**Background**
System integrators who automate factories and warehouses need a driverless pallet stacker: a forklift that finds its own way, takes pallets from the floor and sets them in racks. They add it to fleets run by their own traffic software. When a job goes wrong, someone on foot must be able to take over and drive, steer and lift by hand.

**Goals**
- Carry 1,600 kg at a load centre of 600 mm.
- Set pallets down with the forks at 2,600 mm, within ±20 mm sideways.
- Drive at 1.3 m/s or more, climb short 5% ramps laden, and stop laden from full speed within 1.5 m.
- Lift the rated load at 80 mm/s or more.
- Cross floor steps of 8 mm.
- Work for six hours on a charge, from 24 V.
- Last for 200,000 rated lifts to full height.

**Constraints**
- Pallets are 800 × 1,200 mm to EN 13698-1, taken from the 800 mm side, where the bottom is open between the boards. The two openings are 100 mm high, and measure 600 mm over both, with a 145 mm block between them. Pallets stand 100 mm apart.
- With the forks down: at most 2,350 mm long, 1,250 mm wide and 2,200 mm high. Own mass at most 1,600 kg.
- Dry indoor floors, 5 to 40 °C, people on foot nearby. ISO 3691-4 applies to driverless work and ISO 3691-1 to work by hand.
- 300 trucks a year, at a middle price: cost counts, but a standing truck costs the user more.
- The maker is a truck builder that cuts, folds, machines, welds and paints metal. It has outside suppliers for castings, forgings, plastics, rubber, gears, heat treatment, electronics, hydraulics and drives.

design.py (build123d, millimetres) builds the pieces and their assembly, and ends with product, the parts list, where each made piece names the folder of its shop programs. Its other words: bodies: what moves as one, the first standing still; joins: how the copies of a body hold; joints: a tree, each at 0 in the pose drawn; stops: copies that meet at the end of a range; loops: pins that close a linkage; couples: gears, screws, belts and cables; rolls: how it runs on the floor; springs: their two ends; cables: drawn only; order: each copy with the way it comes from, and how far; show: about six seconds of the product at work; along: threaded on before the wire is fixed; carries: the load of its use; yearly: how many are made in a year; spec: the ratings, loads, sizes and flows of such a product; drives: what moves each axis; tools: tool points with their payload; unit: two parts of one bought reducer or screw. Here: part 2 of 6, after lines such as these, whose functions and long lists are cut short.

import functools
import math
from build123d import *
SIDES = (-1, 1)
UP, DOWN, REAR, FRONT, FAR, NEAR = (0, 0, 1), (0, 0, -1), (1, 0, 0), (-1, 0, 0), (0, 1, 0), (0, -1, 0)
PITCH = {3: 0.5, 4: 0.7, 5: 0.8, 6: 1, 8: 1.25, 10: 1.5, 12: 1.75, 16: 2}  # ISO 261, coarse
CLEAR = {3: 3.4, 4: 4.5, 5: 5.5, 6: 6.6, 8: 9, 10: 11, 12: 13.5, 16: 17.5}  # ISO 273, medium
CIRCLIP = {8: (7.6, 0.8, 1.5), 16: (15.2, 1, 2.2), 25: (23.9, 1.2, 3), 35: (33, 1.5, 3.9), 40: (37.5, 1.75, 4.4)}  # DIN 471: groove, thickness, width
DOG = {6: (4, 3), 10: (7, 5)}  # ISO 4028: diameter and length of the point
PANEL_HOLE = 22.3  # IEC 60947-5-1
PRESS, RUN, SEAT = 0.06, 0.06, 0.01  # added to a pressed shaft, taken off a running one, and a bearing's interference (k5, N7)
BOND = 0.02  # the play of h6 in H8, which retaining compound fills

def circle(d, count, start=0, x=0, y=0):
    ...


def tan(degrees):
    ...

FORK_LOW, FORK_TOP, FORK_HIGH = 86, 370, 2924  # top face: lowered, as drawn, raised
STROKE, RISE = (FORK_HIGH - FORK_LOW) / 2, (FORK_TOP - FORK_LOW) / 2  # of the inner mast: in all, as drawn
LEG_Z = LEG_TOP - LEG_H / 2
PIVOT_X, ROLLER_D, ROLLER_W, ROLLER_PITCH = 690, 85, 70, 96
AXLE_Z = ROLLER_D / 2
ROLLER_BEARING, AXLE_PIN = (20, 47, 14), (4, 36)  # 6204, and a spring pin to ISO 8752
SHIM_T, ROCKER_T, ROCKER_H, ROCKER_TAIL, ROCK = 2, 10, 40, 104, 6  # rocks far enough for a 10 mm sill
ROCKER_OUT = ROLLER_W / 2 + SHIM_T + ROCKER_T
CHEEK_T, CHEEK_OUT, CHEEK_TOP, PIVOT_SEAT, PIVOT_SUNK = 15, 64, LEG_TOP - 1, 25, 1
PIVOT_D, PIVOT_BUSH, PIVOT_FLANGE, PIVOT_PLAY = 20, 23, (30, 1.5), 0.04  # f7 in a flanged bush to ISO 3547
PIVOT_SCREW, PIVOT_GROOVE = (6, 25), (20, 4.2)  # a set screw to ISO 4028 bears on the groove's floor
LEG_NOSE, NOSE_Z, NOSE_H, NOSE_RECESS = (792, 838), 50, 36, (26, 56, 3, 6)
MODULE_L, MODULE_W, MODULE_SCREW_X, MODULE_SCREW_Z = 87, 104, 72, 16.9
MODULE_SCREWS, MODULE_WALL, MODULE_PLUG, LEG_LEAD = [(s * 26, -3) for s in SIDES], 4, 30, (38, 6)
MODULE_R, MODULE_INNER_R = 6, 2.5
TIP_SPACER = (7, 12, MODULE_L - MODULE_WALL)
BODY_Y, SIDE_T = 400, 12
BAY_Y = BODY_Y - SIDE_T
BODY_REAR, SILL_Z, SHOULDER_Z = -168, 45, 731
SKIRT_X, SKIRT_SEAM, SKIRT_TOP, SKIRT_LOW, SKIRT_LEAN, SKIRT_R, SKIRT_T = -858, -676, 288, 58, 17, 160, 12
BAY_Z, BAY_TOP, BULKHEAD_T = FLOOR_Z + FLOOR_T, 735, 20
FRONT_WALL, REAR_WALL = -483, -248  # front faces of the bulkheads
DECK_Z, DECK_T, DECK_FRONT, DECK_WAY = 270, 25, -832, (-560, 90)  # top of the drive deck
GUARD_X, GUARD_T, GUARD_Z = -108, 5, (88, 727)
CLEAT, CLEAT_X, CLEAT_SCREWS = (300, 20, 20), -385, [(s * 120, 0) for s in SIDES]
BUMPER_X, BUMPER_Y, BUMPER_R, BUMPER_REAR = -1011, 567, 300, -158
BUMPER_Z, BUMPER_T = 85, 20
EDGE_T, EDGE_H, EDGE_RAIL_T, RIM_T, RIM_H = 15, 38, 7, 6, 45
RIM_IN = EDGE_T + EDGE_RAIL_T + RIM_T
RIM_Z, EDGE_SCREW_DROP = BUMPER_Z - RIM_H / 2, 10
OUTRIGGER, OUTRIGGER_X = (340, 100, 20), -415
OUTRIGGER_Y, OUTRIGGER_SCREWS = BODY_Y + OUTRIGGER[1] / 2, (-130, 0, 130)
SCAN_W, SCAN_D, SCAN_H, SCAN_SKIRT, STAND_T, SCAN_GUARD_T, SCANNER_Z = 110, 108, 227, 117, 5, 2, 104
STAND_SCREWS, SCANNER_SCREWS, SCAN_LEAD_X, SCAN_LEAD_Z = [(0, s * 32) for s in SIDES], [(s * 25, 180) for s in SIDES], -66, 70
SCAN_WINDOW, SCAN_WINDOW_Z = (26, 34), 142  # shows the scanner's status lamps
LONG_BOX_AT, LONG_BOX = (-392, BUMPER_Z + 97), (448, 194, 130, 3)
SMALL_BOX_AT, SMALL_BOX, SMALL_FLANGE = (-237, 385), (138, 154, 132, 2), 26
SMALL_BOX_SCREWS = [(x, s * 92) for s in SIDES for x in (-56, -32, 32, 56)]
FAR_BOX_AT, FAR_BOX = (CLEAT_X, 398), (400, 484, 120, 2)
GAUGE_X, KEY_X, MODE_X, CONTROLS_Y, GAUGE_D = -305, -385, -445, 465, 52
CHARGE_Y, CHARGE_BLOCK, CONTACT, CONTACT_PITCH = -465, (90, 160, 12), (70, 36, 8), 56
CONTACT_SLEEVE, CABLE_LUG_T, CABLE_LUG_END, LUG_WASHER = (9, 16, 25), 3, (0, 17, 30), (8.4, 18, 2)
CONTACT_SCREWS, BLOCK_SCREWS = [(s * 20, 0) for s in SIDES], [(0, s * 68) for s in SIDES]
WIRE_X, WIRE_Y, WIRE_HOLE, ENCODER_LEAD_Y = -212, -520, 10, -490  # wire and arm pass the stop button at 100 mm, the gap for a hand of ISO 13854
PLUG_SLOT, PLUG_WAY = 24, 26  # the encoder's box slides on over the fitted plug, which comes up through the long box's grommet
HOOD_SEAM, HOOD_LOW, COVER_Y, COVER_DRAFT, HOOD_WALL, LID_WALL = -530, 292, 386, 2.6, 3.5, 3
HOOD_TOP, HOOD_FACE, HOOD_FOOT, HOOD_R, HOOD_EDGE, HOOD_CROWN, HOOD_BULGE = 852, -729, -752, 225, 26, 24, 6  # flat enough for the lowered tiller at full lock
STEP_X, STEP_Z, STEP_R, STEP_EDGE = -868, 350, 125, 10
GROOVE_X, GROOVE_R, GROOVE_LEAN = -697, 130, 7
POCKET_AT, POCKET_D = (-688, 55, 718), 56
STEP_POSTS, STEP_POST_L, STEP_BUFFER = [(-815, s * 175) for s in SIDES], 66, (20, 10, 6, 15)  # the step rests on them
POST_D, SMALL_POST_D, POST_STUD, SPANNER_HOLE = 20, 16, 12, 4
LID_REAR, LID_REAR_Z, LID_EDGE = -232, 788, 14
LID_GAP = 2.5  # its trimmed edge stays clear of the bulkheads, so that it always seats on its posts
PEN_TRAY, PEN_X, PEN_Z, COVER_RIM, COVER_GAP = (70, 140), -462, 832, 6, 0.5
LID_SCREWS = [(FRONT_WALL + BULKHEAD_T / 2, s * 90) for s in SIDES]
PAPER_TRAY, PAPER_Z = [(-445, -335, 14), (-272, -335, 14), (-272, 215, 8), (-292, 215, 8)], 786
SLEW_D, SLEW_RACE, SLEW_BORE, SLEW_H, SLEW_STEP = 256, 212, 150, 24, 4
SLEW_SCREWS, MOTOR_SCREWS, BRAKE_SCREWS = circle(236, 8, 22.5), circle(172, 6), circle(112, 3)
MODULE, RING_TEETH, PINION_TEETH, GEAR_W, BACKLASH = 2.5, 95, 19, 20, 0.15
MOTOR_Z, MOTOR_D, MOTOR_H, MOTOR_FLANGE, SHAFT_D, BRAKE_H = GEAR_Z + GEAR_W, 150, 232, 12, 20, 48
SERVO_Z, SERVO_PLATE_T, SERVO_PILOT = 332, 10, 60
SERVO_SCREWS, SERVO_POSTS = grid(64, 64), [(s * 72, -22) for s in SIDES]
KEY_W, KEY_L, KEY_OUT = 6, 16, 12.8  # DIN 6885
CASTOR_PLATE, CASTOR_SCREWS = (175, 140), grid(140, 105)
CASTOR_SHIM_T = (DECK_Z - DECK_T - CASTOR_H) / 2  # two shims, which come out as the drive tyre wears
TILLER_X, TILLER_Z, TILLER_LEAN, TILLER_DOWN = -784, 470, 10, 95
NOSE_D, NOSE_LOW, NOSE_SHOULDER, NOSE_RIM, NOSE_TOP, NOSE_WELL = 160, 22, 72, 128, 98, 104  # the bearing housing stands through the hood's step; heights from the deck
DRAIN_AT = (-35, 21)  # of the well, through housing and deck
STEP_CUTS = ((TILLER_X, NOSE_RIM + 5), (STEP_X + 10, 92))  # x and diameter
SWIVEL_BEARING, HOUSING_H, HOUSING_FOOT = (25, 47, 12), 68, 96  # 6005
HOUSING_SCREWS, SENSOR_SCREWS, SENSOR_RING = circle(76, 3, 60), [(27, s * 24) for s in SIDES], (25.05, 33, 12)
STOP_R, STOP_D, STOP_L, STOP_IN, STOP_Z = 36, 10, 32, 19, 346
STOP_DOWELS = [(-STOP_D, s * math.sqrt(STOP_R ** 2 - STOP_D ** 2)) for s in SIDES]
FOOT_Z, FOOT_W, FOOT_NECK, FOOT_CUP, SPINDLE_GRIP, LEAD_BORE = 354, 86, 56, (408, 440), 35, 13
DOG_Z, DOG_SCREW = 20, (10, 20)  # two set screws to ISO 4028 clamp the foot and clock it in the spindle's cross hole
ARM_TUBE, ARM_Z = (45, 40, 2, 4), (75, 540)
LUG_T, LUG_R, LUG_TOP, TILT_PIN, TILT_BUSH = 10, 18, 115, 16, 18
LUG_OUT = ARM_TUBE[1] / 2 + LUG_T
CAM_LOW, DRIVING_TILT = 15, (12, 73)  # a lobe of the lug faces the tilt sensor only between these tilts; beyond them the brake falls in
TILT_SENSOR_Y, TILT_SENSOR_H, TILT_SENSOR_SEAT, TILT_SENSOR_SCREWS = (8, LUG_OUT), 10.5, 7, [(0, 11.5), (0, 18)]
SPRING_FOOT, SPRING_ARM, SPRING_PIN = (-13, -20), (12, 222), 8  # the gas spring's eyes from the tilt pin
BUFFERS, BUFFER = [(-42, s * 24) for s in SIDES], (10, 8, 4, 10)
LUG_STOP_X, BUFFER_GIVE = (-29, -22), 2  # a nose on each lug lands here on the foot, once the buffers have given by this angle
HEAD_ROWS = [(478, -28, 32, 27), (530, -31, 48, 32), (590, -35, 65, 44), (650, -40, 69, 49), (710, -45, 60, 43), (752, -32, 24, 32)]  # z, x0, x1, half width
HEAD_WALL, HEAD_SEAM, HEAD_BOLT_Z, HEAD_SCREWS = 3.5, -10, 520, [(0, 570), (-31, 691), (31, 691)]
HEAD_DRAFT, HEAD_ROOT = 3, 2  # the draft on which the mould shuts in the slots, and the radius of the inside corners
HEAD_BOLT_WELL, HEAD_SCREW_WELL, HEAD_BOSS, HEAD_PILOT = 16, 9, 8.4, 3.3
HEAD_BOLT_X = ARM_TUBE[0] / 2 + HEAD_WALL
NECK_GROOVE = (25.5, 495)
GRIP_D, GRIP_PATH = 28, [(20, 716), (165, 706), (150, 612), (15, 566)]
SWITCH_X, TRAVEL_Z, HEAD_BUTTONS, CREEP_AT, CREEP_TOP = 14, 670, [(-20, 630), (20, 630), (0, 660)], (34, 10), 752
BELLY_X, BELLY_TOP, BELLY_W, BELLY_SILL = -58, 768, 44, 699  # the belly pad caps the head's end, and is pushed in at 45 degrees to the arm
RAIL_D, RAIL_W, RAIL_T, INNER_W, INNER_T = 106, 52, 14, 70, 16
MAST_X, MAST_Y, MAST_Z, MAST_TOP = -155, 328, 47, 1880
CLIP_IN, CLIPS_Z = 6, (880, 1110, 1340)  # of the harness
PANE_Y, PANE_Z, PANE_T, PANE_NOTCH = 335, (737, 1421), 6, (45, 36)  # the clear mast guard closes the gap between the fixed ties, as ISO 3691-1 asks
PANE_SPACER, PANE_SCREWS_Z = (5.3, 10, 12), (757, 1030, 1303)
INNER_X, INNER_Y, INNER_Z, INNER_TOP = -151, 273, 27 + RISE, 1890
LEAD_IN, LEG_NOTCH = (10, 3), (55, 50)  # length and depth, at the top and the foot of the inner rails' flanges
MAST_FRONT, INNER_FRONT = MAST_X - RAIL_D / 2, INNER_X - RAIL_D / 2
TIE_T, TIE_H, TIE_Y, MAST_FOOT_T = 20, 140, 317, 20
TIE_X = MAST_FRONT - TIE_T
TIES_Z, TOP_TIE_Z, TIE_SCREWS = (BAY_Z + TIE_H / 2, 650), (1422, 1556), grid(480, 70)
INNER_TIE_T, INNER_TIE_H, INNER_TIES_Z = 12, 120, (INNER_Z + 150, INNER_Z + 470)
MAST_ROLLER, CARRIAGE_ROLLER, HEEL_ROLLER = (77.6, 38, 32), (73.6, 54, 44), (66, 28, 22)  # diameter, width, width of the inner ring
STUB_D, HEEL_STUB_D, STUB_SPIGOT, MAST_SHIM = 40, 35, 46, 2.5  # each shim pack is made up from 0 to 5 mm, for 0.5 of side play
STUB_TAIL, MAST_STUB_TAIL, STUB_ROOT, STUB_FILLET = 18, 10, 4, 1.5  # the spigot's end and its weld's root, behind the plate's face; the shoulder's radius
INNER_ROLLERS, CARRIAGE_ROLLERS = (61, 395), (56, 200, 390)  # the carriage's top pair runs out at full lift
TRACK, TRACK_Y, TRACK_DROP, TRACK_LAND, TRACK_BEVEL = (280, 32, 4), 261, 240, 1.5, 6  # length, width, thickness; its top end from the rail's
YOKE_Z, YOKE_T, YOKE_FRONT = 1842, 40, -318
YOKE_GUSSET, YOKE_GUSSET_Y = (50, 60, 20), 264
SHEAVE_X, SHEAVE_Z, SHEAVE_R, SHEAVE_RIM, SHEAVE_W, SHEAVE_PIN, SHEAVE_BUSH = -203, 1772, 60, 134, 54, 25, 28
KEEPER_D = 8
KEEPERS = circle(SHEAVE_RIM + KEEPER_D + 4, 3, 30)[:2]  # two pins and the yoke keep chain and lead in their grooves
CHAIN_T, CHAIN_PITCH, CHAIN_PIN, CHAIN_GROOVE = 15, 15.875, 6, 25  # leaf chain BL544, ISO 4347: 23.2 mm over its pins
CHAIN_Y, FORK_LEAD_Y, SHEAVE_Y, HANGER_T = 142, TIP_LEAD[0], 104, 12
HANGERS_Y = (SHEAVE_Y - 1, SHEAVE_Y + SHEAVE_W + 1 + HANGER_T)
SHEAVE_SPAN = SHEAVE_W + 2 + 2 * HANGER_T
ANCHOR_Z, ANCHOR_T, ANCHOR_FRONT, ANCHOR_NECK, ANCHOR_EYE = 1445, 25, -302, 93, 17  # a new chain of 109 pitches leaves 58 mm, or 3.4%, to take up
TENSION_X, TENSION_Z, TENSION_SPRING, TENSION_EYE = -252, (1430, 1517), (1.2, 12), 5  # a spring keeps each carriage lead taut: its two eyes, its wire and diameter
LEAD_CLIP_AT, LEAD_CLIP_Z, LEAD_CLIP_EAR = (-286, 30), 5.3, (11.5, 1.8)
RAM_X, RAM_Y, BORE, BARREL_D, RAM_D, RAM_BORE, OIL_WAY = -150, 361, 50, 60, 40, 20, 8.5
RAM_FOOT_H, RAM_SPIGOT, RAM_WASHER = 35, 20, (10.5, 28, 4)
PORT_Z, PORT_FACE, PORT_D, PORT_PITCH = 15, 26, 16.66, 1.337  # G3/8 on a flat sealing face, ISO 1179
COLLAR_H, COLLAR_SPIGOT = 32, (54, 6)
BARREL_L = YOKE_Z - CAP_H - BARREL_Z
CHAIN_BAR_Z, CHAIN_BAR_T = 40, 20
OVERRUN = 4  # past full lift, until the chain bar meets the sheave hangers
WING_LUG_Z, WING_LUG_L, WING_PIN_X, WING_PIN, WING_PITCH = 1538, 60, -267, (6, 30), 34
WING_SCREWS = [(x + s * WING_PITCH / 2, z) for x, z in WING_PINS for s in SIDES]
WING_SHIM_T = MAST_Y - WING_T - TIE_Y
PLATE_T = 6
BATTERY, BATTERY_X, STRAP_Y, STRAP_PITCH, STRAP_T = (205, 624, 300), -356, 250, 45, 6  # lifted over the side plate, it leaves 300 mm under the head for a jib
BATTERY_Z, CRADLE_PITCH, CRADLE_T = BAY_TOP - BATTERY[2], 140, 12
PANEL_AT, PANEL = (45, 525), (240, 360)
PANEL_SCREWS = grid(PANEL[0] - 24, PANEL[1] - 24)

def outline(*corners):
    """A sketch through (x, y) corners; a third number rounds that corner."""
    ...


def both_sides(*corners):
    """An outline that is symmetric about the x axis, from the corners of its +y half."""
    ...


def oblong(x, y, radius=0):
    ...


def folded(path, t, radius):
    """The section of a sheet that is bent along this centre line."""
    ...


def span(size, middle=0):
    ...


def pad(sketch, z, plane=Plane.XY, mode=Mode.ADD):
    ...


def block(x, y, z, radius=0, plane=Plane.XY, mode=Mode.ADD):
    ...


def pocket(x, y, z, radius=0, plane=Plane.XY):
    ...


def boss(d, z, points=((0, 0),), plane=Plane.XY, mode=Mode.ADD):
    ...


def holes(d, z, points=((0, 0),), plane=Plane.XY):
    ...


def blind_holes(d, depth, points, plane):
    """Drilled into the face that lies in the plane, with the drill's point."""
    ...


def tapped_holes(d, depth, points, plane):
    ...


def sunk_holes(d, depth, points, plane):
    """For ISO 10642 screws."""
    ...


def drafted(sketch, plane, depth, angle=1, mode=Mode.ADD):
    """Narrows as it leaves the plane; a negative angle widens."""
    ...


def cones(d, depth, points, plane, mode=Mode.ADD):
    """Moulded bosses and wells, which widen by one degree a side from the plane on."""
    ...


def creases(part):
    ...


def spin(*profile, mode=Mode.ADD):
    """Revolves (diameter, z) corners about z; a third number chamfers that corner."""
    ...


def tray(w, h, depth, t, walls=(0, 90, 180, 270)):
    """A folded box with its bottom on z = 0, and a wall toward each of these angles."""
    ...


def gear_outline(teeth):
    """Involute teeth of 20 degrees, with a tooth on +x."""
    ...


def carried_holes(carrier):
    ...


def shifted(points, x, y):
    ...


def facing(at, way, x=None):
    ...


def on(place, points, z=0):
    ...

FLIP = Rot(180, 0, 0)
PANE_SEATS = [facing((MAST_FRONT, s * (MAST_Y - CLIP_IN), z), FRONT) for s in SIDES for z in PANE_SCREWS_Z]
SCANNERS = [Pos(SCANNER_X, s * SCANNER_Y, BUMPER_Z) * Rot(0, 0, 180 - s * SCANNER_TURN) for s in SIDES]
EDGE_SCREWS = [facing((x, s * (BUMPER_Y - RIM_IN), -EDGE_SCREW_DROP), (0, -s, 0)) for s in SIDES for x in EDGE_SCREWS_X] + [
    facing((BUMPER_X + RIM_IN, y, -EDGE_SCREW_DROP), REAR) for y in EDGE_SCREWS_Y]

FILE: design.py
def make_leg_nose():
    length = LEG_NOSE[1] - LEG_NOSE[0]
    with BuildPart() as nose:
        block((-length, 0), span(2 * (CHEEK_OUT - CHEEK_T)), span(NOSE_H))
        tapped_holes(6, 16, MODULE_SCREWS, Plane.YZ)
        holes(7, (-length, 0), [(s * LEG_LEAD[0], LEG_LEAD[1]) for s in SIDES], Plane.YZ)
        pocket(span(NOSE_RECESS[0], -length / 2), span(NOSE_RECESS[1]), (NOSE_H / 2 - NOSE_RECESS[2], NOSE_H), NOSE_RECESS[3])
    return nose.part


def rocker_plate(tail):
    axles = span(ROLLER_PITCH)
    with BuildPart() as rocker:
        with BuildSketch():
            SlotCenterToCenter(ROLLER_PITCH, ROCKER_H)
            if tail:
                with Locations((0, LEG_Z - AXLE_Z)):
                    add(both_sides((-ROCKER_TAIL, 4), (8 - ROCKER_TAIL, 4), (-70, 10), (-ROLLER_PITCH / 2, 10)))
        extrude(amount=ROCKER_T)
        holes(PIVOT_BUSH, (0, ROCKER_T))
        holes(ROLLER_BEARING[0], (0, ROCKER_T), [(x, 0) for x in axles])
        holes(AXLE_PIN[0], span(ROCKER_H), [(x, ROCKER_T / 2) for x in axles], Plane.XZ)
    return rocker.part


def make_rocker():
    """Its tail lies in a hole in the leg's end, which limits the rocking."""
    return rocker_plate(tail=True)


def make_outer_rocker():
    return rocker_plate(tail=False)


def make_roller_axle():
    """It slides out of rockers and bearings once its two pins are driven out."""
    d = ROLLER_BEARING[0] - BOND
    with BuildPart() as axle:
        spin((0, -ROCKER_OUT), (d, -ROCKER_OUT, 1), (d, ROCKER_OUT, 1), (0, ROCKER_OUT))
        holes(AXLE_PIN[0], span(d), [(0, z) for z in span(2 * ROCKER_OUT - ROCKER_T)], Plane.XZ)
    return axle.part


def rocker_pivot(spare):
    """Its inner end is z = 0. It slides into the cheek, and its M8 thread takes a puller."""
    journal, seat, (floor, width) = PIVOT_D - PIVOT_PLAY + spare, PIVOT_SEAT - BOND, PIVOT_GROOVE
    shoulder = CHEEK_OUT - CHEEK_T - ROCKER_OUT + ROCKER_T
    (a, b), end = span(width, shoulder + CHEEK_T / 2), shoulder + CHEEK_T - PIVOT_SUNK
    with BuildPart() as pivot:
        spin((8, 0), (journal, 0, 1 + spare / 2), (journal, shoulder), (seat, shoulder, 0.5), (seat, a), (floor, a), (floor, b), (seat, b), (seat, end, 0.5), (8, end))
    return pivot.part


def make_rocker_pivot():
    return rocker_pivot(0)


def make_outrigger():
    length, width, t = OUTRIGGER
    with BuildPart() as bar:
        extrude(oblong(span(length), span(width)), t)
        holes(12, (0, t), [(x, 0) for x in OUTRIGGER_SCREWS])
    return bar.part


def make_cylinder_guard():
    with BuildPart() as guard:
        x, y = GUARD_X - GUARD_T / 2, BODY_Y - GUARD_T / 2
        pad(folded([(BODY_REAR, y), (x, y), (x, MAST_Y + 4)], GUARD_T, GUARD_T), span(GUARD_Z[1] - GUARD_Z[0]))
    return guard.part


def make_cleat():
    with BuildPart() as cleat:
        block(span(CLEAT[0]), span(CLEAT[1]), (-CLEAT[2], 0))
        holes(6, (-CLEAT[2], 0), CLEAT_SCREWS)
    return cleat.part


def make_castor_shim():
    with BuildPart() as shim:
        extrude(oblong(*map(span, CASTOR_PLATE), 10), CASTOR_SHIM_T)
        holes(CLEAR[10], (0, CASTOR_SHIM_T), CASTOR_SCREWS)
    return shim.part


def make_battery_cradle():
    """Its sloping horns centre the battery."""
    half = BATTERY[1] / 2 + 1
    with BuildPart() as cradle:
        extrude(both_sides((BAY_Z, half + 35), (BATTERY_Z + 35, half + 35, 5), (BATTERY_Z + 35, half + 12), (BATTERY_Z + 10, half), (BATTERY_Z, half)), CRADLE_T)
        pocket((BAY_Z + 40, BATTERY_Z - 50), span(2 * half - 80), (0, CRADLE_T), 30)
    return cradle.part


def make_battery_strap():
    with BuildPart() as strap:
        extrude(oblong((-14, STRAP_PITCH + 14), span(40), 6), STRAP_T)
        holes(CLEAR[8], (0, STRAP_T), [(0, 0), (STRAP_PITCH, 0)])
    return strap.part


def make_power_panel():
    with BuildPart() as plate:
        pad(oblong(*map(span, PANEL), 6), (-PLATE_T, 0))
        holes(CLEAR[8], (-PLATE_T, 0), PANEL_SCREWS)
        holes(5, (-PLATE_T, 0), carried_holes("panel"))
    return plate.part


# ---------------------------------------------------------------- steering

def gear_blank(teeth, bore, spare=0):
    d = MODULE * (teeth + 2) + spare
    with BuildPart() as blank:
        spin((bore, 0, 0.5), (d, 0), (d, GEAR_W), (bore, GEAR_W, 0.5))
    return blank.part


def make_ring_gear():
    with BuildPart() as gear:
        add(gear_blank(RING_TEETH, SLEW_BORE, spare=1))
        pad(gear_outline(RING_TEETH), (0, GEAR_W), mode=Mode.INTERSECT)
        holes(CLEAR[8], (0, GEAR_W), [(y, x) for x, y in MOTOR_SCREWS])
    return gear.part


def make_pinion():
    with BuildPart() as gear:
        add(gear_blank(PINION_TEETH, SHAFT_D, spare=1))
        pad(gear_outline(PINION_TEETH), (0, GEAR_W), mode=Mode.INTERSECT)
        pocket((0, KEY_OUT), span(KEY_W), (0, GEAR_W))
    return gear.part


def make_servo_plate():
    through = (-SERVO_PLATE_T, 0)
    with BuildPart() as plate:
        pad(outline((-90, -45, 10), (90, -45, 10), (90, 0, 10), (46, 43, 10), (-46, 43, 10), (-90, 0, 10)), through)
        holes(SERVO_PILOT + 0.4, through)
        holes(6, through, SERVO_SCREWS)
        holes(CLEAR[10], through, SERVO_POSTS)  # their play sets the backlash
    return plate.part


def make_servo_post():
    height = SERVO_Z - SERVO_PLATE_T - DECK_Z
    with BuildPart() as post:
        spin((CLEAR[10], 0), (32, 0, 0.5), (32, height, 0.5), (CLEAR[10], height))
    return post.part


# ---------------------------------------------------------------- tiller

def make_swivel_housing():
    seat, width = SWIVEL_BEARING[1] - SEAT, SWIVEL_BEARING[2]
    with BuildPart() as housing:
        spin((seat, 0, 0.5), (HOUSING_FOOT, 0, 0.5), (HOUSING_FOOT, NOSE_LOW), (NOSE_D, NOSE_LOW), (NOSE_D, NOSE_SHOULDER, 4), (NOSE_RIM, NOSE_SHOULDER),
             (NOSE_RIM, NOSE_TOP, 5), (NOSE_WELL, NOSE_TOP, 2), (NOSE_WELL, HOUSING_H), (seat, HOUSING_H, 0.5), (seat, HOUSING_H - width), (42, HOUSING_H - width), (42, width), (seat, width))
        sunk_holes(8, HOUSING_H, HOUSING_SCREWS, Plane.XY.offset(HOUSING_H))
        holes(6, (0, HOUSING_H), [DRAIN_AT])
        holes(STOP_D, (HOUSING_H - STOP_IN, HOUSING_H), STOP_DOWELS)
        blind_holes(STOP_D - 0.5, STOP_IN + 0.5, STOP_DOWELS, Plane.XY.offset(HOUSING_H))
    return housing.part


def make_tiller_spindle():
    d, collar = SWIVEL_BEARING[0], FOOT_Z - DECK_Z
    groove, clip, _ = CIRCLIP[d]
    with BuildPart() as spindle:
        spin((LEAD_BORE, -45), (d + SEAT, -45, 1), (d + SEAT, -clip - 0.1), (groove, -clip - 0.1), (groove, 0), (d + SEAT, 0), (d + SEAT, HOUSING_H), (32, HOUSING_H),
             (32, HOUSING_H + 1), (FOOT_NECK, HOUSING_H + 1), (FOOT_NECK, collar), (d - RUN, collar), (d - RUN, collar + SPINDLE_GRIP - 3, 1), (LEAD_BORE, collar + SPINDLE_GRIP - 3))
        holes(STOP_D, (0, FOOT_NECK), [(0, STOP_Z - DECK_Z)], Plane.YZ)
        holes(DOG[DOG_SCREW[0]][0] + 0.1, span(FOOT_NECK), [(0, collar + DOG_Z)], Plane.XZ)
    return spindle.part


def tiller_foot_slot():
    """Its back wall is the arm's upper stop."""
    cup, stop = FOOT_CUP[1] - TILLER_Z, LUG_R / math.cos(math.radians(TILLER_LEAN))
    with BuildPart() as slot:
        pad(outline((-70, cup), (stop + 2, cup, 2), (stop + 2, 20), (stop - 35 * tan(TILLER_LEAN), 35), (stop - 70 * tan(TILLER_LEAN), 70), (-70, 70)), span(2 * LUG_OUT + 1), Plane.XZ)
    return slot.part


def tiller_foot_casting():
    """Its origin is the middle of the tilt pin."""
    base, low, cup = FOOT_Z - TILLER_Z, FOOT_CUP[0] - TILLER_Z, FOOT_CUP[1] - TILLER_Z
    with BuildPart() as foot:
        pad(outline((-28, low), (36, low, 8), (36, 68, 12), (-6, 68, 8), (-28, 18, 30)), span(FOOT_W), Plane.XZ)
        fillet(foot.edges().filter_by(lambda e: abs(e.center().Y) > FOOT_W / 2 - 1), 4)
        with BuildPart() as lip:
            boss(FOOT_W - 4, (low + 1, cup), [(-22, 0)])
            fillet(lip.edges().filter_by(GeomType.CIRCLE), 3)
            split(bisect_by=Plane.YZ.offset(-62))  # the gate is ground off here
        boss(FOOT_NECK, (base, low + 2))
        add(tiller_foot_slot(), mode=Mode.SUBTRACT)
    return foot.part


def make_tiller_foot():
    base, cup = FOOT_Z - TILLER_Z, FOOT_CUP[1] - TILLER_Z
    with BuildPart() as foot:
        add(tiller_foot_casting())
        holes(SWIVEL_BEARING[0], (base, base + SPINDLE_GRIP))
        blind_holes(SWIVEL_BEARING[0] - 0.5, SPINDLE_GRIP + 0.5, [(0, 0)], Plane(facing((0, 0, base), DOWN)))
        holes(LEAD_BORE, (base, cup))
        holes(DOG_SCREW[0], span(FOOT_W), [(0, base + DOG_Z)], Plane.XZ)
        holes(TILT_PIN, span(FOOT_W), plane=Plane.XZ)
        holes(SPRING_PIN + 0.1, span(FOOT_W), [SPRING_FOOT], Plane.XZ)
        tapped_holes(4, 12, BUFFERS, Plane.XY.offset(cup))
        tapped_holes(3, 7, TILT_SENSOR_SCREWS, Plane.XY.offset(cup))
    return foot.part


def make_tiller_arm():
    deep, wide, wall, radius = ARM_TUBE
    with BuildPart() as arm:
        block(span(deep), span(wide), ARM_Z, radius)
        pocket(span(deep - 2 * wall), span(wide - 2 * wall), ARM_Z, radius - wall)
        holes(SPRING_PIN + 0.1, span(wide), [SPRING_ARM], Plane.XZ)
        holes(CLEAR[6], span(deep), [(0, HEAD_BOLT_Z)], Plane.YZ)
    return arm.part


def make_tiller_lug():
    """Its rim is the tilt sensor's cam, its waist clears the gas spring's lower pin, and its nose is the arm's lower stop."""
    lobe = [circle(3 * LUG_R, 1, -90 - TILLER_LEAN - tilt)[0] for tilt in DRIVING_TILT]
    nose = [tuple(Vector(x, FOOT_CUP[1] - TILLER_Z).rotate(Axis.Z, -TILLER_DOWN - BUFFER_GIVE))[:2] for x in LUG_STOP_X]
    with BuildPart() as lug:
        with BuildSketch():
            Circle(LUG_R)
            add(outline((0, 0), *lobe), mode=Mode.INTERSECT)
            Circle(CAM_LOW)
            add(outline((-12, 0), (CAM_LOW, 0), (LUG_R, 20), (LUG_R, ARM_Z[0]), (10, LUG_TOP, 6), (-10, LUG_TOP, 6), (-LUG_R, ARM_Z[0]), (-LUG_R, 36, 3), *nose, (-12, 22, 3)))
        extrude(amount=LUG_T)
        holes(TILT_BUSH, (0, LUG_T))
    return lug.part


def headed_pin(d, grip):
    """Its head bears on z = 0; a circlip sits just past the grip."""
    groove, clip, _ = CIRCLIP[d]
    shank, seat = d - RUN, grip + 0.2
    with BuildPart() as pin:
        spin((0, -3), (d + 5, -3, 0.5), (d + 5, 0), (shank, 0), (shank, seat), (groove, seat), (groove, seat + clip + 0.1), (shank, seat + clip + 0.1),
             (shank, seat + clip + 3, 0.5), (0, seat + clip + 3))
    return pin.part


def make_tilt_pin():
    return headed_pin(TILT_PIN, FOOT_W)


def make_lower_spring_pin():
    return headed_pin(SPRING_PIN, FOOT_W)


def make_upper_spring_pin():
    return headed_pin(SPRING_PIN, ARM_TUBE[1])


def head_plane(side, x):
    """Sketched in (y, z), and facing the way in which this half leaves its core."""
    return Plane(facing((x, 0, 0), (side, 0, 0), (0, side, 0)))


@functools.cache
def head_form(side, wall):
    """The outside of the front (-1) or rear half, or with a wall its inside, with the wells of its screws."""
    off_seam = lambda edges: [e for e in edges if abs(e.center().X - HEAD_SEAM) > 0.1]
    root = lambda part, y, z, d: [e for e in creases(part) if e.geom_type != GeomType.CIRCLE and HEAD_PILOT < math.hypot((e @ 0.5).Y - y, (e @ 0.5).Z - z) < d]
    with BuildPart() as form:
        for z, *ends, half in HEAD_ROWS:
            depth = abs(ends[side > 0] - HEAD_SEAM)
            with BuildSketch(Plane.XY.offset(z)):
                add(both_sides((HEAD_SEAM, half - wall), (HEAD_SEAM + side * (depth - wall), half - wall - depth * tan(HEAD_DRAFT), min(0.6 * half, 0.85 * depth) - wall)))
        loft()
        for end, z in ((-1, HEAD_ROWS[0][0]), (1, HEAD_ROWS[-1][0])):
            split(bisect_by=Plane((HEAD_SEAM, 0, z - end * (wall + 1)), z_dir=(side * tan(HEAD_DRAFT), 0, end)), keep=Keep.BOTTOM)
        fillet(off_seam(form.faces().sort_by(Axis.Z)[-1].edges()), 8 - wall)
        if wall:
            fillet(off_seam(form.faces().sort_by(Axis.Z)[0].edges()), HEAD_ROOT)
        for s in SIDES:
            with BuildLine() as path:
                FilletPolyline(*[(HEAD_SEAM, s * y, z) for y, z in GRIP_PATH], radius=42)
            with BuildSketch(Plane(path.line @ 0, x_dir=(side, 0, 0), z_dir=path.line % 0)):
                Circle(GRIP_D / 2 - wall)
                split(bisect_by=Plane.YZ)
            sweep(path=path.line)
        if not wall:
            fillet([e for e in off_seam(creases(form.part)) if e.center().Z > HEAD_BOLT_Z], HEAD_ROOT)  # the roots of the grips
            y, z = NECK_GROOVE
            for s in SIDES:  # a groove in each flank of the neck
                drafted(outline((s * y, z), (s * (y + 4), z - 7), (s * (y + 4), z + 7)), head_plane(side, HEAD_SEAM - side), 50, -2, Mode.SUBTRACT)
        cones(HEAD_BOLT_WELL + 2 * wall, 80, [(0, HEAD_BOLT_Z)], head_plane(side, side * (HEAD_BOLT_X - wall)), Mode.SUBTRACT)
        if wall:
            fillet(root(form.part, 0, HEAD_BOLT_Z, HEAD_BOLT_WELL), HEAD_ROOT)
        else:
            fillet(form.edges().filter_by(GeomType.CIRCLE).filter_by_position(Axis.X, *span(0.1, side * HEAD_BOLT_X)), HEAD_ROOT)
        if side > 0:
            cones(HEAD_SCREW_WELL + 1.6 * wall, 100, HEAD_SCREWS, head_plane(side, HEAD_SEAM + HEAD_WALL - wall), Mode.SUBTRACT)
        elif wall:
            with BuildPart(mode=Mode.SUBTRACT):
                cones(HEAD_BOSS, 60, HEAD_SCREWS, head_plane(side, HEAD_SEAM))
                holes(HEAD_PILOT, (0, 60), HEAD_SCREWS, head_plane(side, HEAD_SEAM))
        if wall:
            for y, z in HEAD_SCREWS:  # the wells beside the cover's flanks take half the radius, and leave no lump there
                fillet(root(form.part, y, z, HEAD_SCREW_WELL), HEAD_ROOT / 2 if y and side > 0 else HEAD_ROOT)
    return form.part


def head_half(side):
    """A shell that lies on the arm's tube."""
    deep, wide = ARM_TUBE[:2]
    add(head_form(side, 0))
    add(head_form(side, HEAD_WALL), mode=Mode.SUBTRACT)
    drafted(oblong(span(wide + 0.8), span(30, HEAD_ROWS[0][0])), head_plane(side, HEAD_SEAM), deep / 2 - side * HEAD_SEAM, 0.6, Mode.SUBTRACT)
    holes(CLEAR[6], span(100), [(0, HEAD_BOLT_Z)], Plane.YZ)


def make_tiller_head():
    with BuildPart() as half:
        head_half(-1)
        drafted(oblong(span(BELLY_W + 2.4), (BELLY_SILL - 2, BELLY_TOP), 2), head_plane(-1, HEAD_SEAM), 50, mode=Mode.SUBTRACT)
    return half.part


def make_tiller_head_cover():
    seam = head_plane(1, HEAD_SEAM)
    with BuildPart() as half:
        head_half(1)
        holes(4.6, (0, HEAD_WALL), HEAD_SCREWS, seam)
        cones(18.4, 30, HEAD_BUTTONS, head_plane(-1, 80), Mode.SUBTRACT)
        for x, y, z in ((SWITCH_X, span(104), span(14, TRAVEL_Z)), (CREEP_AT[0], span(12.4, CREEP_AT[1]), (720, 760))):  # slots for the rockers' shaft and the creep key
            drafted(oblong(y, z), seam, x + 6.3 - HEAD_SEAM, mode=Mode.SUBTRACT)
    return half.part


# ---------------------------------------------------------------- hood and lid

@functools.cache
def hood_form(wall):
    """The hood's outside, or with a wall its inside. It is drawn toward -x, and runs on past both trimmed edges."""
    rear, low = HOOD_SEAM + 70, HOOD_LOW - 50
    side = lambda x: COVER_Y - wall + (x - HOOD_SEAM) * tan(COVER_DRAFT)
    shown = lambda edges: [e for e in edges if e.center().Z > low + 1 and e.center().X < rear - 1]
    with BuildPart() as step:
        pad(both_sides((-670, side(-670) - 2), (STEP_X + wall, side(STEP_X) - 2, STEP_R - wall)), (low, STEP_Z + 20))
        split(bisect_by=Plane((TILLER_X, 0, STEP_Z - wall), z_dir=(-tan(2), 0, 1)), keep=Keep.BOTTOM)
        fillet(step.faces().sort_by(Axis.Z)[-1].edges().filter_by(lambda e: e.center().X < -671), STEP_EDGE - wall)
    with BuildPart() as form:
        for y, bulge, crown in ((-BODY_Y, 0, 0), (0, HOOD_BULGE, HOOD_CROWN), (BODY_Y, 0, 0)):
            top = HOOD_TOP + crown - wall
            with BuildSketch(Plane.XZ.offset(y)):
                add(outline((rear, low), (rear, top + 2), (HOOD_FACE - bulge + wall, top - 14, HOOD_R - wall), (HOOD_FOOT - bulge + wall, low)))
        loft()
        for s in SIDES:
            split(bisect_by=Plane((0, s * side(0), 0), z_dir=(-tan(COVER_DRAFT), s, 0)), keep=Keep.BOTTOM)
        fillet(form.edges().filter_by(lambda e: abs(e.center().Y) > 300 and e.center().Z > low + 1 and e.center().X < rear - 1), HOOD_EDGE - wall)
        holes(2 * (GROOVE_R + wall), (-200, 600), plane=Plane(Pos(GROOVE_X - GROOVE_R, 0, STEP_Z) * Rot(0, -GROOVE_LEAN, 180)))  # room for the tiller
        fillet(shown(creases(form.part)), COVER_RIM - wall)
        add(step.part)
        fillet(shown(creases(form.part)), COVER_RIM + wall)
        with BuildPart(mode=Mode.SUBTRACT) as well:
            with Locations(facing((POCKET_AT[0] + wall, *POCKET_AT[1:]), FRONT)):
                Cone(POCKET_D / 2 + 0.85 * wall, POCKET_D / 2 + 0.85 * wall + 10, 60, align=(Align.CENTER, Align.CENTER, Align.MIN))
            fillet(well.edges().sort_by(Axis.X)[-1], COVER_RIM + wall)
        fillet(shown(creases(form.part)), COVER_RIM - wall)
    return form.part


def make_hood():
    """Its step is open in front of the tiller, so that it lifts off over the lowered arm."""
    with BuildPart() as hood:
        add(hood_form(0))
        block((BUMPER_X, HOOD_SEAM), span(2 * BODY_Y), (HOOD_LOW, 1000), mode=Mode.INTERSECT)
        add(hood_form(HOOD_WALL), mode=Mode.SUBTRACT)
        for x, d in STEP_CUTS:
            holes(d, (HOOD_LOW, STEP_Z + 10), [(x, 0)])
        holes(CLEAR[8], span(20, POCKET_AT[0]), [POCKET_AT[1:]], Plane.YZ)
    return hood.part


@functools.cache
def lid_form(wall):
    """The lid's outside, or with a wall its inside; it runs on below the trimmed edge."""
    front, rear, low = HOOD_SEAM + 1 + wall, LID_REAR - wall, BAY_TOP - 15
    with BuildPart() as form:
        for y, crown in ((-BODY_Y, 0), (0, HOOD_CROWN), (BODY_Y, 0)):
            top = HOOD_TOP + crown - wall
            with BuildSketch(Plane.XZ.offset(y)):
                add(outline((front, low), (rear, low), (rear - 5, LID_REAR_Z + crown - 0.8 * wall, LID_EDGE + 4 - wall), (-490, top, 120), (front + 8, top, LID_EDGE + 2 - wall)))
        loft()
        for s in SIDES:
            split(bisect_by=Plane((0, s * (COVER_Y - wall), BAY_TOP), z_dir=(0, s, tan(3))), keep=Keep.BOTTOM)
        fillet(form.edges().filter_by(lambda e: abs(e.center().Y) > 300 and e.center().Z > low + 1), LID_EDGE - wall)
        pens = [(oblong(span(PEN_TRAY[0], PEN_X), span(PEN_TRAY[1], y), 20), PEN_Z) for _, y in LID_SCREWS]
        for floor, z in [*pens, (outline(*PAPER_TRAY), PAPER_Z)]:
            with BuildPart(mode=Mode.SUBTRACT) as hollow:
                with BuildSketch(Plane.XY.offset(z - wall)):
                    add(floor)
                    offset(amount=0.85 * wall + 1)
                extrude(amount=90, taper=-10)
                fillet(hollow.edges().group_by(Axis.Z)[0], COVER_RIM + wall)
        fillet([e for e in creases(form.part) if e.center().Z > PAPER_Z], COVER_RIM - wall)
    return form.part


def make_lid():
    with BuildPart() as lid:
        add(lid_form(0))
        split(bisect_by=Plane.XY.offset(BAY_TOP + LID_GAP))
        add(lid_form(LID_WALL), mode=Mode.SUBTRACT)
        holes(CLEAR[6], span(20, PEN_Z), LID_SCREWS)
    return lid.part


def stud_post(d, length, thread, stud=POST_STUD):
    """A round post on z = 0, with a stud below, a tapped hole above and a hole for a hook spanner."""
    neck, relief = thread - 1.6 * PITCH[thread], 2 * PITCH[thread]
    with BuildPart() as post:
        spin((0, -stud), (thread, -stud, 0.8), (thread, -relief), (neck, -relief), (neck, 0), (d, 0), (d, length, 0.5), (0, length))
        tapped_holes(thread, 17, [(0, 0)], Plane.XY.offset(length))
        blind_holes(SPANNER_HOLE, 3, [(0, 25)], Plane.XZ.offset(d / 2))
    return post.part


def make_hood_stay():
    return stud_post(POST_D, FRONT_WALL - POCKET_AT[0] - HOOD_WALL, 8)


def make_lid_post():
    return stud_post(SMALL_POST_D, PEN_Z - LID_WALL - BAY_TOP, 6)


def make_step_post():
    return stud_post(POST_D, STEP_POST_L, 6)


# ---------------------------------------------------------------- bumper and side boxes

def bumper_band(inset, t):
    """The plan of a strip that follows the bumper, this far inside its outline."""
    x, y = BUMPER_X + inset + t / 2, BUMPER_Y - inset - t / 2
    return folded([(BUMPER_REAR, -y), (x, -y), (x, y), (BUMPER_REAR, y)], t, BUMPER_R - inset - t)


def make_bumper_deck():
    through = (-BUMPER_T, 0)
    plan = lambda points: [(p.position.X, p.position.Y) for at in SCANNERS for p in on(at, points)]
    with BuildPart() as deck:
        pad(both_sides((-802, BODY_Y + 2, SKIRT_R), (BUMPER_REAR, BODY_Y + 2), (BUMPER_REAR, BUMPER_Y - RIM_IN),
                       (BUMPER_X + RIM_IN, BUMPER_Y - RIM_IN, BUMPER_R - RIM_IN)), through)
        sunk_holes(12, BUMPER_T, [(OUTRIGGER_X + x, s * OUTRIGGER_Y) for s in SIDES for x in OUTRIGGER_SCREWS], Plane.XY)
        holes(6, through, plan(STAND_SCREWS))
        holes(22, through, plan([(SCAN_LEAD_X, 0)]))
    return deck.part


def make_bumper_rim():
    with BuildPart() as rim:
        pad(bumper_band(RIM_IN - RIM_T, RIM_T), span(RIM_H))
        for at in EDGE_SCREWS:
            holes(CLEAR[5], (-RIM_T, 0), plane=Plane(at))
        holes(10, (BUMPER_X, BUMPER_X + RIM_IN), [(0, -EDGE_SCREW_DROP)], Plane.YZ)  # for the contact edge's lead
    return rim.part


def make_scanner_stand():
    back = (STAND_T - SCAN_D) / 2
    with BuildPart() as stand:
        pad(folded([(30, STAND_T / 2), (back, STAND_T / 2), (back, SCAN_H - 20)], STAND_T, 8), span(SCAN_W - 6), Plane.XZ)
        with BuildSketch():
            with Locations(*STAND_SCREWS):
                SlotOverall(13, CLEAR[6])  # to aim the scanner
        extrude(amount=STAND_T, mode=Mode.SUBTRACT)
        holes(CLEAR[5], span(STAND_T, back), SCANNER_SCREWS, Plane.YZ)
        holes(22, span(STAND_T, back), [(0, SCAN_LEAD_Z)], Plane.YZ)
    return stand.part


def make_scanner_guard():
    with BuildPart() as guard:
        tray(SCAN_D + SCAN_GUARD_T, SCAN_W, SCAN_SKIRT, SCAN_GUARD_T)
        pocket((-SCAN_D, 0), span(SCAN_W - 2 * SCAN_GUARD_T), (60, SCAN_SKIRT))
        holes(CLEAR[5], (-SCAN_D, 0), [(y, SCAN_H - z) for y, z in SCANNER_SCREWS], Plane.YZ)
        pocket(span(SCAN_WINDOW[0]), span(SCAN_WINDOW[1], SCAN_H - SCAN_WINDOW_Z), (0, SCAN_D), 3, Plane.YZ)
    return guard.part

def make_long_box():
    length, height, depth, t = LONG_BOX
    end = Plane(facing((-length / 2, 0, depth + BODY_Y + CHARGE_Y), REAR, DOWN))
    with BuildPart() as box:
        tray(*LONG_BOX, (0, 90, 180))
        top = (-height / 2, t - height / 2)
        holes(CLEAR[6], top, shifted(CLEAT_SCREWS, LONG_BOX_AT[0] - CLEAT_X, depth - CLEAT[1] / 2), Plane.XZ)
        holes(PLUG_WAY, top, [(LONG_BOX_AT[0] - SMALL_BOX_AT[0], depth + BODY_Y + ENCODER_LEAD_Y)], Plane.XZ)
        holes(CLEAR[6], (0, t), BLOCK_SCREWS, end)
        pocket(span(70), span(110), (0, t), 8, end)
    return box.part


def make_encoder_box():
    width, height, depth, t = SMALL_BOX
    wall = (height - t) / 2
    with BuildPart() as box:
        tray(*SMALL_BOX, (0, 180))
        for s in SIDES:
            path = [(wall - 4 * t, t / 2), (wall, t / 2), (wall, depth - t / 2), (wall + SMALL_FLANGE, depth - t / 2)]
            pad(folded([(s * y, z) for y, z in path], t, t), span(width - 4 * t), Plane.YZ)
        holes(CLEAR[5], (depth - t, depth), SMALL_BOX_SCREWS)
        holes(WIRE_HOLE, (-height, 0), [(SMALL_BOX_AT[0] - WIRE_X, depth + BODY_Y + WIRE_Y)], Plane.XZ)  # the wire leaves above, the plug below
        pocket(span(PLUG_SLOT), (depth + BODY_Y + ENCODER_LEAD_Y - PLUG_SLOT / 2, depth + PLUG_SLOT), (0, height), 10, Plane.XZ)
    return box.part


def make_battery_side_box():
    _, height, depth, t = FAR_BOX
    top, out = (height / 2 - t, height / 2), depth + BODY_Y - CONTROLS_Y
    with BuildPart() as box:
        tray(*FAR_BOX)
        holes(CLEAR[6], span(height), shifted(CLEAT_SCREWS, 0, depth - CLEAT[1] / 2), Plane.XZ)
        holes(GAUGE_D + 0.5, (-top[1], -top[0]), [(GAUGE_X - CLEAT_X, out)], Plane.XZ)
        holes(PANEL_HOLE, (-top[1], -top[0]), [(x - CLEAT_X, out) for x in (KEY_X, MODE_X)], Plane.XZ)
    return box.part


def make_contact_block():
    w, h, t = CHARGE_BLOCK
    with BuildPart() as plate:
        extrude(oblong(span(w), span(h), 6), t)
        holes(CLEAR[6], (0, t), BLOCK_SCREWS + [p for s in SIDES for p in shifted(CONTACT_SCREWS, 0, s * CONTACT_PITCH / 2)])
        holes(CONTACT_SLEEVE[1] + 2, (0, t), [(0, s * CONTACT_PITCH / 2) for s in SIDES])
    return plate.part


def make_charging_contact():
    """The outer screws hold it on the block. The middle one clamps contact, sleeve and cable lug, with no plastic between them."""
    w, h, t = CONTACT
    with BuildPart() as plate:
        extrude(oblong(span(w), span(h), 5), t)
        sunk_holes(6, t, CONTACT_SCREWS, Plane.XY.offset(t))
        sunk_holes(8, t, [(0, 0)], Plane.XY.offset(t))
    return plate.part


def make_contact_sleeve():
    return make_ring(*CONTACT_SLEEVE)


def leg_tip_form(wall):
    with BuildPart() as form:
        for x, width, height in ((0, MODULE_W, NOSE_H), (MODULE_L, MODULE_W - 10, NOSE_H - 3)):
            with BuildSketch(Plane.YZ.offset(x)):
                RectangleRounded(width - 2 * wall, height - 2 * wall, MODULE_INNER_R if wall else MODULE_R)
        loft(ruled=True)
    return form.part


def leg_tip_moulding():
    front = (MODULE_L - MODULE_WALL, MODULE_L)
    with BuildPart() as room:
        add(leg_tip_form(MODULE_WALL))
        split(bisect_by=Plane.YZ.offset(front[0]), keep=Keep.BOTTOM)
        fillet(room.faces().sort_by(Axis.X)[-1].edges(), MODULE_WALL / 2)
    with BuildPart() as window:
        add(leg_tip_form(MODULE_WALL))
        block((0, MODULE_L), span(MODULE_PLUG), span(NOSE_H), mode=Mode.INTERSECT)
    with BuildPart() as housing:
        add(leg_tip_form(0))
        add(room.part, mode=Mode.SUBTRACT)
        add(window.part, mode=Mode.SUBTRACT)
        holes(CLEAR[6], front, MODULE_SCREWS, Plane.YZ)
    return housing.part


def make_tip_spacer():
    return make_ring(*TIP_SPACER)


def make_leg_tip_housing():
    with BuildPart() as housing:
        add(leg_tip_moulding())
        sunk_holes(4, 8, [(MODULE_SCREW_X, 0)], Plane.XY.offset(MODULE_SCREW_Z))
    return housing.part


# ---------------------------------------------------------------- mast

def rail_section(width, t):
    """A rolled mast channel, its back on y = 0; the profile as sold has root fillets"""
    a, b = RAIL_D / 2, RAIL_D / 2 - t
    return outline((-a, 0), (a, 0), (a, width), (b, width), (b, t), (-b, t), (-b, width), (-a, width))


def outer_rail(side, screws):
    """The screws of the mast guard and the harness go into the front edge of its web, clear of the rollers' track."""
    with BuildPart() as rail:
        extrude(rail_section(RAIL_W, RAIL_T), MAST_TOP - MAST_Z)
        tapped_holes(5, 13, [(CLIP_IN, side * (z - MAST_Z)) for z in screws], Plane(facing((side * RAIL_D / 2, 0, 0), (side, 0, 0))))
    return rail.part


def make_near_outer_rail():
    return outer_rail(-1, PANE_SCREWS_Z)


def make_far_outer_rail():
    return outer_rail(1, PANE_SCREWS_Z + CLIPS_Z)


def make_mast_guard():
    """The harness leaves through its notch."""
    high, (width, depth) = PANE_Z[1] - PANE_Z[0], PANE_NOTCH
    with BuildPart() as pane:
        extrude(outline((-PANE_Y, 0, 10), (PANE_Y, 0, 10), (PANE_Y, high - depth, 10), (PANE_Y - width, high - depth, 8), (PANE_Y - width, high, 5), (-PANE_Y, high, 10)), PANE_T)
        holes(7, (0, PANE_T), [(at.position.Y, at.position.Z - PANE_Z[0]) for at in PANE_SEATS])  # with room to grow in the warm
    return pane.part


def inner_rail(side):
    """Its mouth leads the carriage's top rollers back in, and its foot is cut back beside the leg."""
    length, track, (lead, flare) = INNER_TOP - INNER_Z, RAIL_D / 2 - INNER_T, LEAD_IN
    with BuildPart() as rail:
        extrude(rail_section(INNER_W, INNER_T), length)
        holes(STUB_SPIGOT, (-INNER_T, 0), [(side * (INNER_X - MAST_X), z) for z in INNER_ROLLERS], Plane.XZ)
        pad(outline((-track, length - lead), (track, length - lead), (track + flare, length), (-track - flare, length)), (-INNER_W, -INNER_T), Plane.XZ, Mode.SUBTRACT)
        pocket(span(RAIL_D), (INNER_W - LEG_NOTCH[1], INNER_W), (0, LEG_NOTCH[0]))
    return rail.part


def make_near_inner_rail():
    return inner_rail(-1)


def make_far_inner_rail():
    return inner_rail(1)


def track_blank():
    length, width, t = TRACK
    with BuildPart() as strip:
        extrude(oblong((0, length), span(width)), t)
    return strip.part


def make_heel_track():
    """Its lower end is ground to a ramp for the heel roller."""
    with BuildPart() as strip:
        add(track_blank())
        split(bisect_by=Plane((TRACK[0], 0, TRACK_LAND), z_dir=(tan(TRACK_BEVEL), 0, 1)), keep=Keep.BOTTOM)
    return strip.part


def make_mast_foot():
    """It ends flush with the cylinder's port, so that a spanner turns on valve and hose nut."""
    through, inner, rear, port = span(MAST_FOOT_T), MAST_Y - RAIL_W, GUARD_X - GUARD_T - 3, RAM_X - PORT_FACE
    with BuildPart() as plate:
        pad(outline((MAST_FRONT, inner, 3), (MAST_FRONT + RAIL_D, inner, 3), (MAST_FRONT + RAIL_D, MAST_Y, 3), (rear, MAST_Y), (rear, BAY_Y - 2, 3),
                    (port, BAY_Y - 2, 3), (port, MAST_Y + 10, 6), (MAST_FRONT, MAST_Y + 4, 3)), through)
        holes(RAM_SPIGOT + 0.5, through, [(RAM_X, RAM_Y)])
    return plate.part


def make_mast_tie():
    with BuildPart() as tie:
        extrude(oblong(span(2 * TIE_Y), span(TIE_H), 3), TIE_T)
        sunk_holes(12, TIE_T, TIE_SCREWS, Plane.XY.offset(TIE_T))
    return tie.part


def make_top_tie():
    with BuildPart() as tie:
        extrude(oblong(span(2 * TIE_Y), TOP_TIE_Z, 3), TIE_T)
        holes(5, (0, TIE_T), [(s * FORK_LEAD_Y, TENSION_Z[0]) for s in SIDES])
    return tie.part


def wing_seat(plane):
    """Two screws and a pin hold a wing of the head on this face."""
    tapped_holes(10, 18, [(x, 0) for x, _ in WING_SCREWS[:2]], plane)
    blind_holes(WING_PIN[0], 22, [(WING_PIN_X, 0)], plane)


def make_anchor_bar():
    with BuildPart() as bar:
        extrude(oblong((ANCHOR_FRONT, TIE_X), span(2 * TIE_Y)), ANCHOR_T)
        holes(CLEAR[16], (0, ANCHOR_T), [(SHEAVE_X - SHEAVE_R, s * CHAIN_Y) for s in SIDES])
        holes(CLEAR[16], (0, ANCHOR_T), [(TENSION_X, s * FORK_LEAD_Y) for s in SIDES])  # for the leads' springs
        holes(5, (0, ANCHOR_T), [(LEAD_CLIP_AT[0], s * (LEAD_CLIP_AT[1] + LEAD_CLIP_EAR[0])) for s in SIDES])
        for s in SIDES:
            wing_seat(Plane(facing((0, s * TIE_Y, ANCHOR_T / 2), (0, s, 0))))
    return bar.part


def make_wing_lug():
    with BuildPart() as lug:
        block((ANCHOR_FRONT, TIE_X), (TIE_Y - WING_LUG_L, TIE_Y), span(ANCHOR_T))
        wing_seat(Plane(facing((0, TIE_Y, 0), FAR)))
    return lug.part


def make_wing_shim():
    with BuildPart() as shim:
        extrude(oblong(span(2 * WING_PITCH), span(ANCHOR_T), 3), WING_SHIM_T)
        holes(CLEAR[10], (0, WING_SHIM_T), [(k * WING_PITCH / 2, 0) for k in (-1, 0, 1)])
    return shim.part


def make_inner_tie():
    with BuildPart() as tie:
        extrude(oblong(span(2 * (INNER_Y - INNER_W)), span(INNER_TIE_H)), INNER_TIE_T)
    return tie.part


def make_yoke():
    """Its ears reach round the outer rails to the cylinders."""
    ear, tips = RAM_Y + BARREL_D / 2, INNER_Y - INNER_W
    with BuildPart() as yoke:
        extrude(both_sides((SHEAVE_X + 25, HANGERS_Y[1]), (SHEAVE_X + 10, HANGERS_Y[1], 4), (INNER_FRONT, tips - 10), (INNER_FRONT, INNER_Y), (MAST_FRONT - 4, INNER_Y),
                           (MAST_FRONT - 4, MAST_Y + 4), (RAM_X + 30, MAST_Y + 4, 8), (RAM_X + 30, ear, 25), (-262, ear, 40), (YOKE_FRONT, 270, 80)), YOKE_T)
        sunk_holes(12, YOKE_T, [(RAM_X, s * RAM_Y) for s in SIDES], Plane.XY.offset(YOKE_T))
    return yoke.part


def make_yoke_gusset():
    """Takes the couple between sheave and cylinder into the rail."""
    reach, drop, t = YOKE_GUSSET
    with BuildPart() as gusset:
        extrude(outline((0, 0), (-reach, 0), (-reach, -10), (-10, -drop), (0, -drop)), t)
    return gusset.part


def make_mast_stub():
    """Its spigot is set flush in the jig; its bevel is welded full from behind, and capped with a fillet. The outer rail keeps its roller on."""
    seat, spigot, end = STUB_D + SEAT, STUB_SPIGOT - 0.2, MAST_SHIM + MAST_ROLLER[2]
    with BuildPart() as stub:
        spin((0, -MAST_STUB_TAIL), (spigot, -MAST_STUB_TAIL, MAST_STUB_TAIL - STUB_ROOT), (spigot, 0), (seat, 0), (seat, end, 0.5), (0, end))
    return stub.part


def make_roller_stub():
    """Welded in like the mast stub, with its rounded shoulder sunk into the plate. Shims are moved from one side of its roller to the other, under the circlip."""
    seat, spigot, race = STUB_D + SEAT, STUB_SPIGOT - 0.2, 2 * MAST_SHIM + CARRIAGE_ROLLER[2]
    groove, clip, _ = CIRCLIP[STUB_D]
    with BuildPart() as stub:
        spin((0, -STUB_TAIL), (spigot, -STUB_TAIL, STUB_TAIL - STUB_ROOT), (spigot, -STUB_FILLET), (seat, -STUB_FILLET), (seat, race), (groove, race),
             (groove, race + clip + 0.1), (seat, race + clip + 0.1), (seat, race + clip + 4, 0.5), (0, race + clip + 4))
        fillet(stub.edges().filter_by(GeomType.CIRCLE).sort_by_distance((seat / 2, 0, -STUB_FILLET))[0], STUB_FILLET)
    return stub.part


def make_heel_stub():
    """Welded in like the mast stub."""
    seat, spigot, race = HEEL_STUB_D + SEAT, STUB_SPIGOT - 0.2, MAST_SHIM + HEEL_ROLLER[2]
    groove, clip, _ = CIRCLIP[HEEL_STUB_D]
    with BuildPart() as stub:
        spin((0, -STUB_TAIL), (spigot, -STUB_TAIL, STUB_TAIL - STUB_ROOT), (spigot, MAST_SHIM), (seat, MAST_SHIM), (seat, race), (groove, race),
             (groove, race + clip + 0.1), (seat, race + clip + 0.1), (seat, race + clip + 4, 0.5), (0, race + clip + 4))
    return stub.part


def make_sheave_hanger():
    """Its foot is the carriage's upper stop, as ISO 3691-1 asks."""
    stop, top = FORK_TOP + STROKE - RISE + OVERRUN + CHAIN_BAR_Z + CHAIN_BAR_T - SHEAVE_Z, YOKE_Z - SHEAVE_Z
    with BuildPart() as hanger:
        with BuildSketch():
            Circle(25)
            add(outline((-76, 28, 10), (-18, -16), (35, stop), (60, stop), (60, stop + 16), (76, 46, 10), (25, top), (-76, top)))
        extrude(amount=HANGER_T)
        holes(SHEAVE_PIN, (0, HANGER_T))
        holes(KEEPER_D, (0, HANGER_T), KEEPERS)
    return hanger.part


def make_sheave():
    """The leaf chain runs in the wide groove, the fork's sensor lead in the narrow one."""
    rim, lead, chain = SHEAVE_RIM, span(7, FORK_LEAD_Y - SHEAVE_Y), span(CHAIN_GROOVE, CHAIN_Y - SHEAVE_Y)
    with BuildPart() as sheave:
        spin((SHEAVE_BUSH, 0, 0.5), (rim, 0, 1), (rim, SHEAVE_W, 1), (SHEAVE_BUSH, SHEAVE_W, 0.5))
        for (z0, z1), floor in ((lead, 2 * SHEAVE_R - 6), (chain, 2 * SHEAVE_R - CHAIN_T)):
            spin((floor, z0), (rim, z0), (rim, z1), (floor, z1), mode=Mode.SUBTRACT)
    return sheave.part


def make_sheave_pin():
    with BuildPart() as pin:
        add(headed_pin(SHEAVE_PIN, SHEAVE_SPAN))
        spin((0, 0), (SHEAVE_PIN + PRESS, 0), (SHEAVE_PIN + PRESS, HANGER_T - 2), (SHEAVE_PIN - RUN, HANGER_T), (0, HANGER_T))  # tight in the inner hanger
    return pin.part


# ---------------------------------------------------------------- lift cylinders

def make_barrel():
    """Honed tube, counterbored from its bore for the collar's spigot."""
    d, length = COLLAR_SPIGOT
    with BuildPart() as barrel:
        add(make_ring(BORE, BARREL_D, BARREL_L))
        blind_holes(d, length + 0.2, [(0, 0)], Plane(FLIP))
    return barrel.part
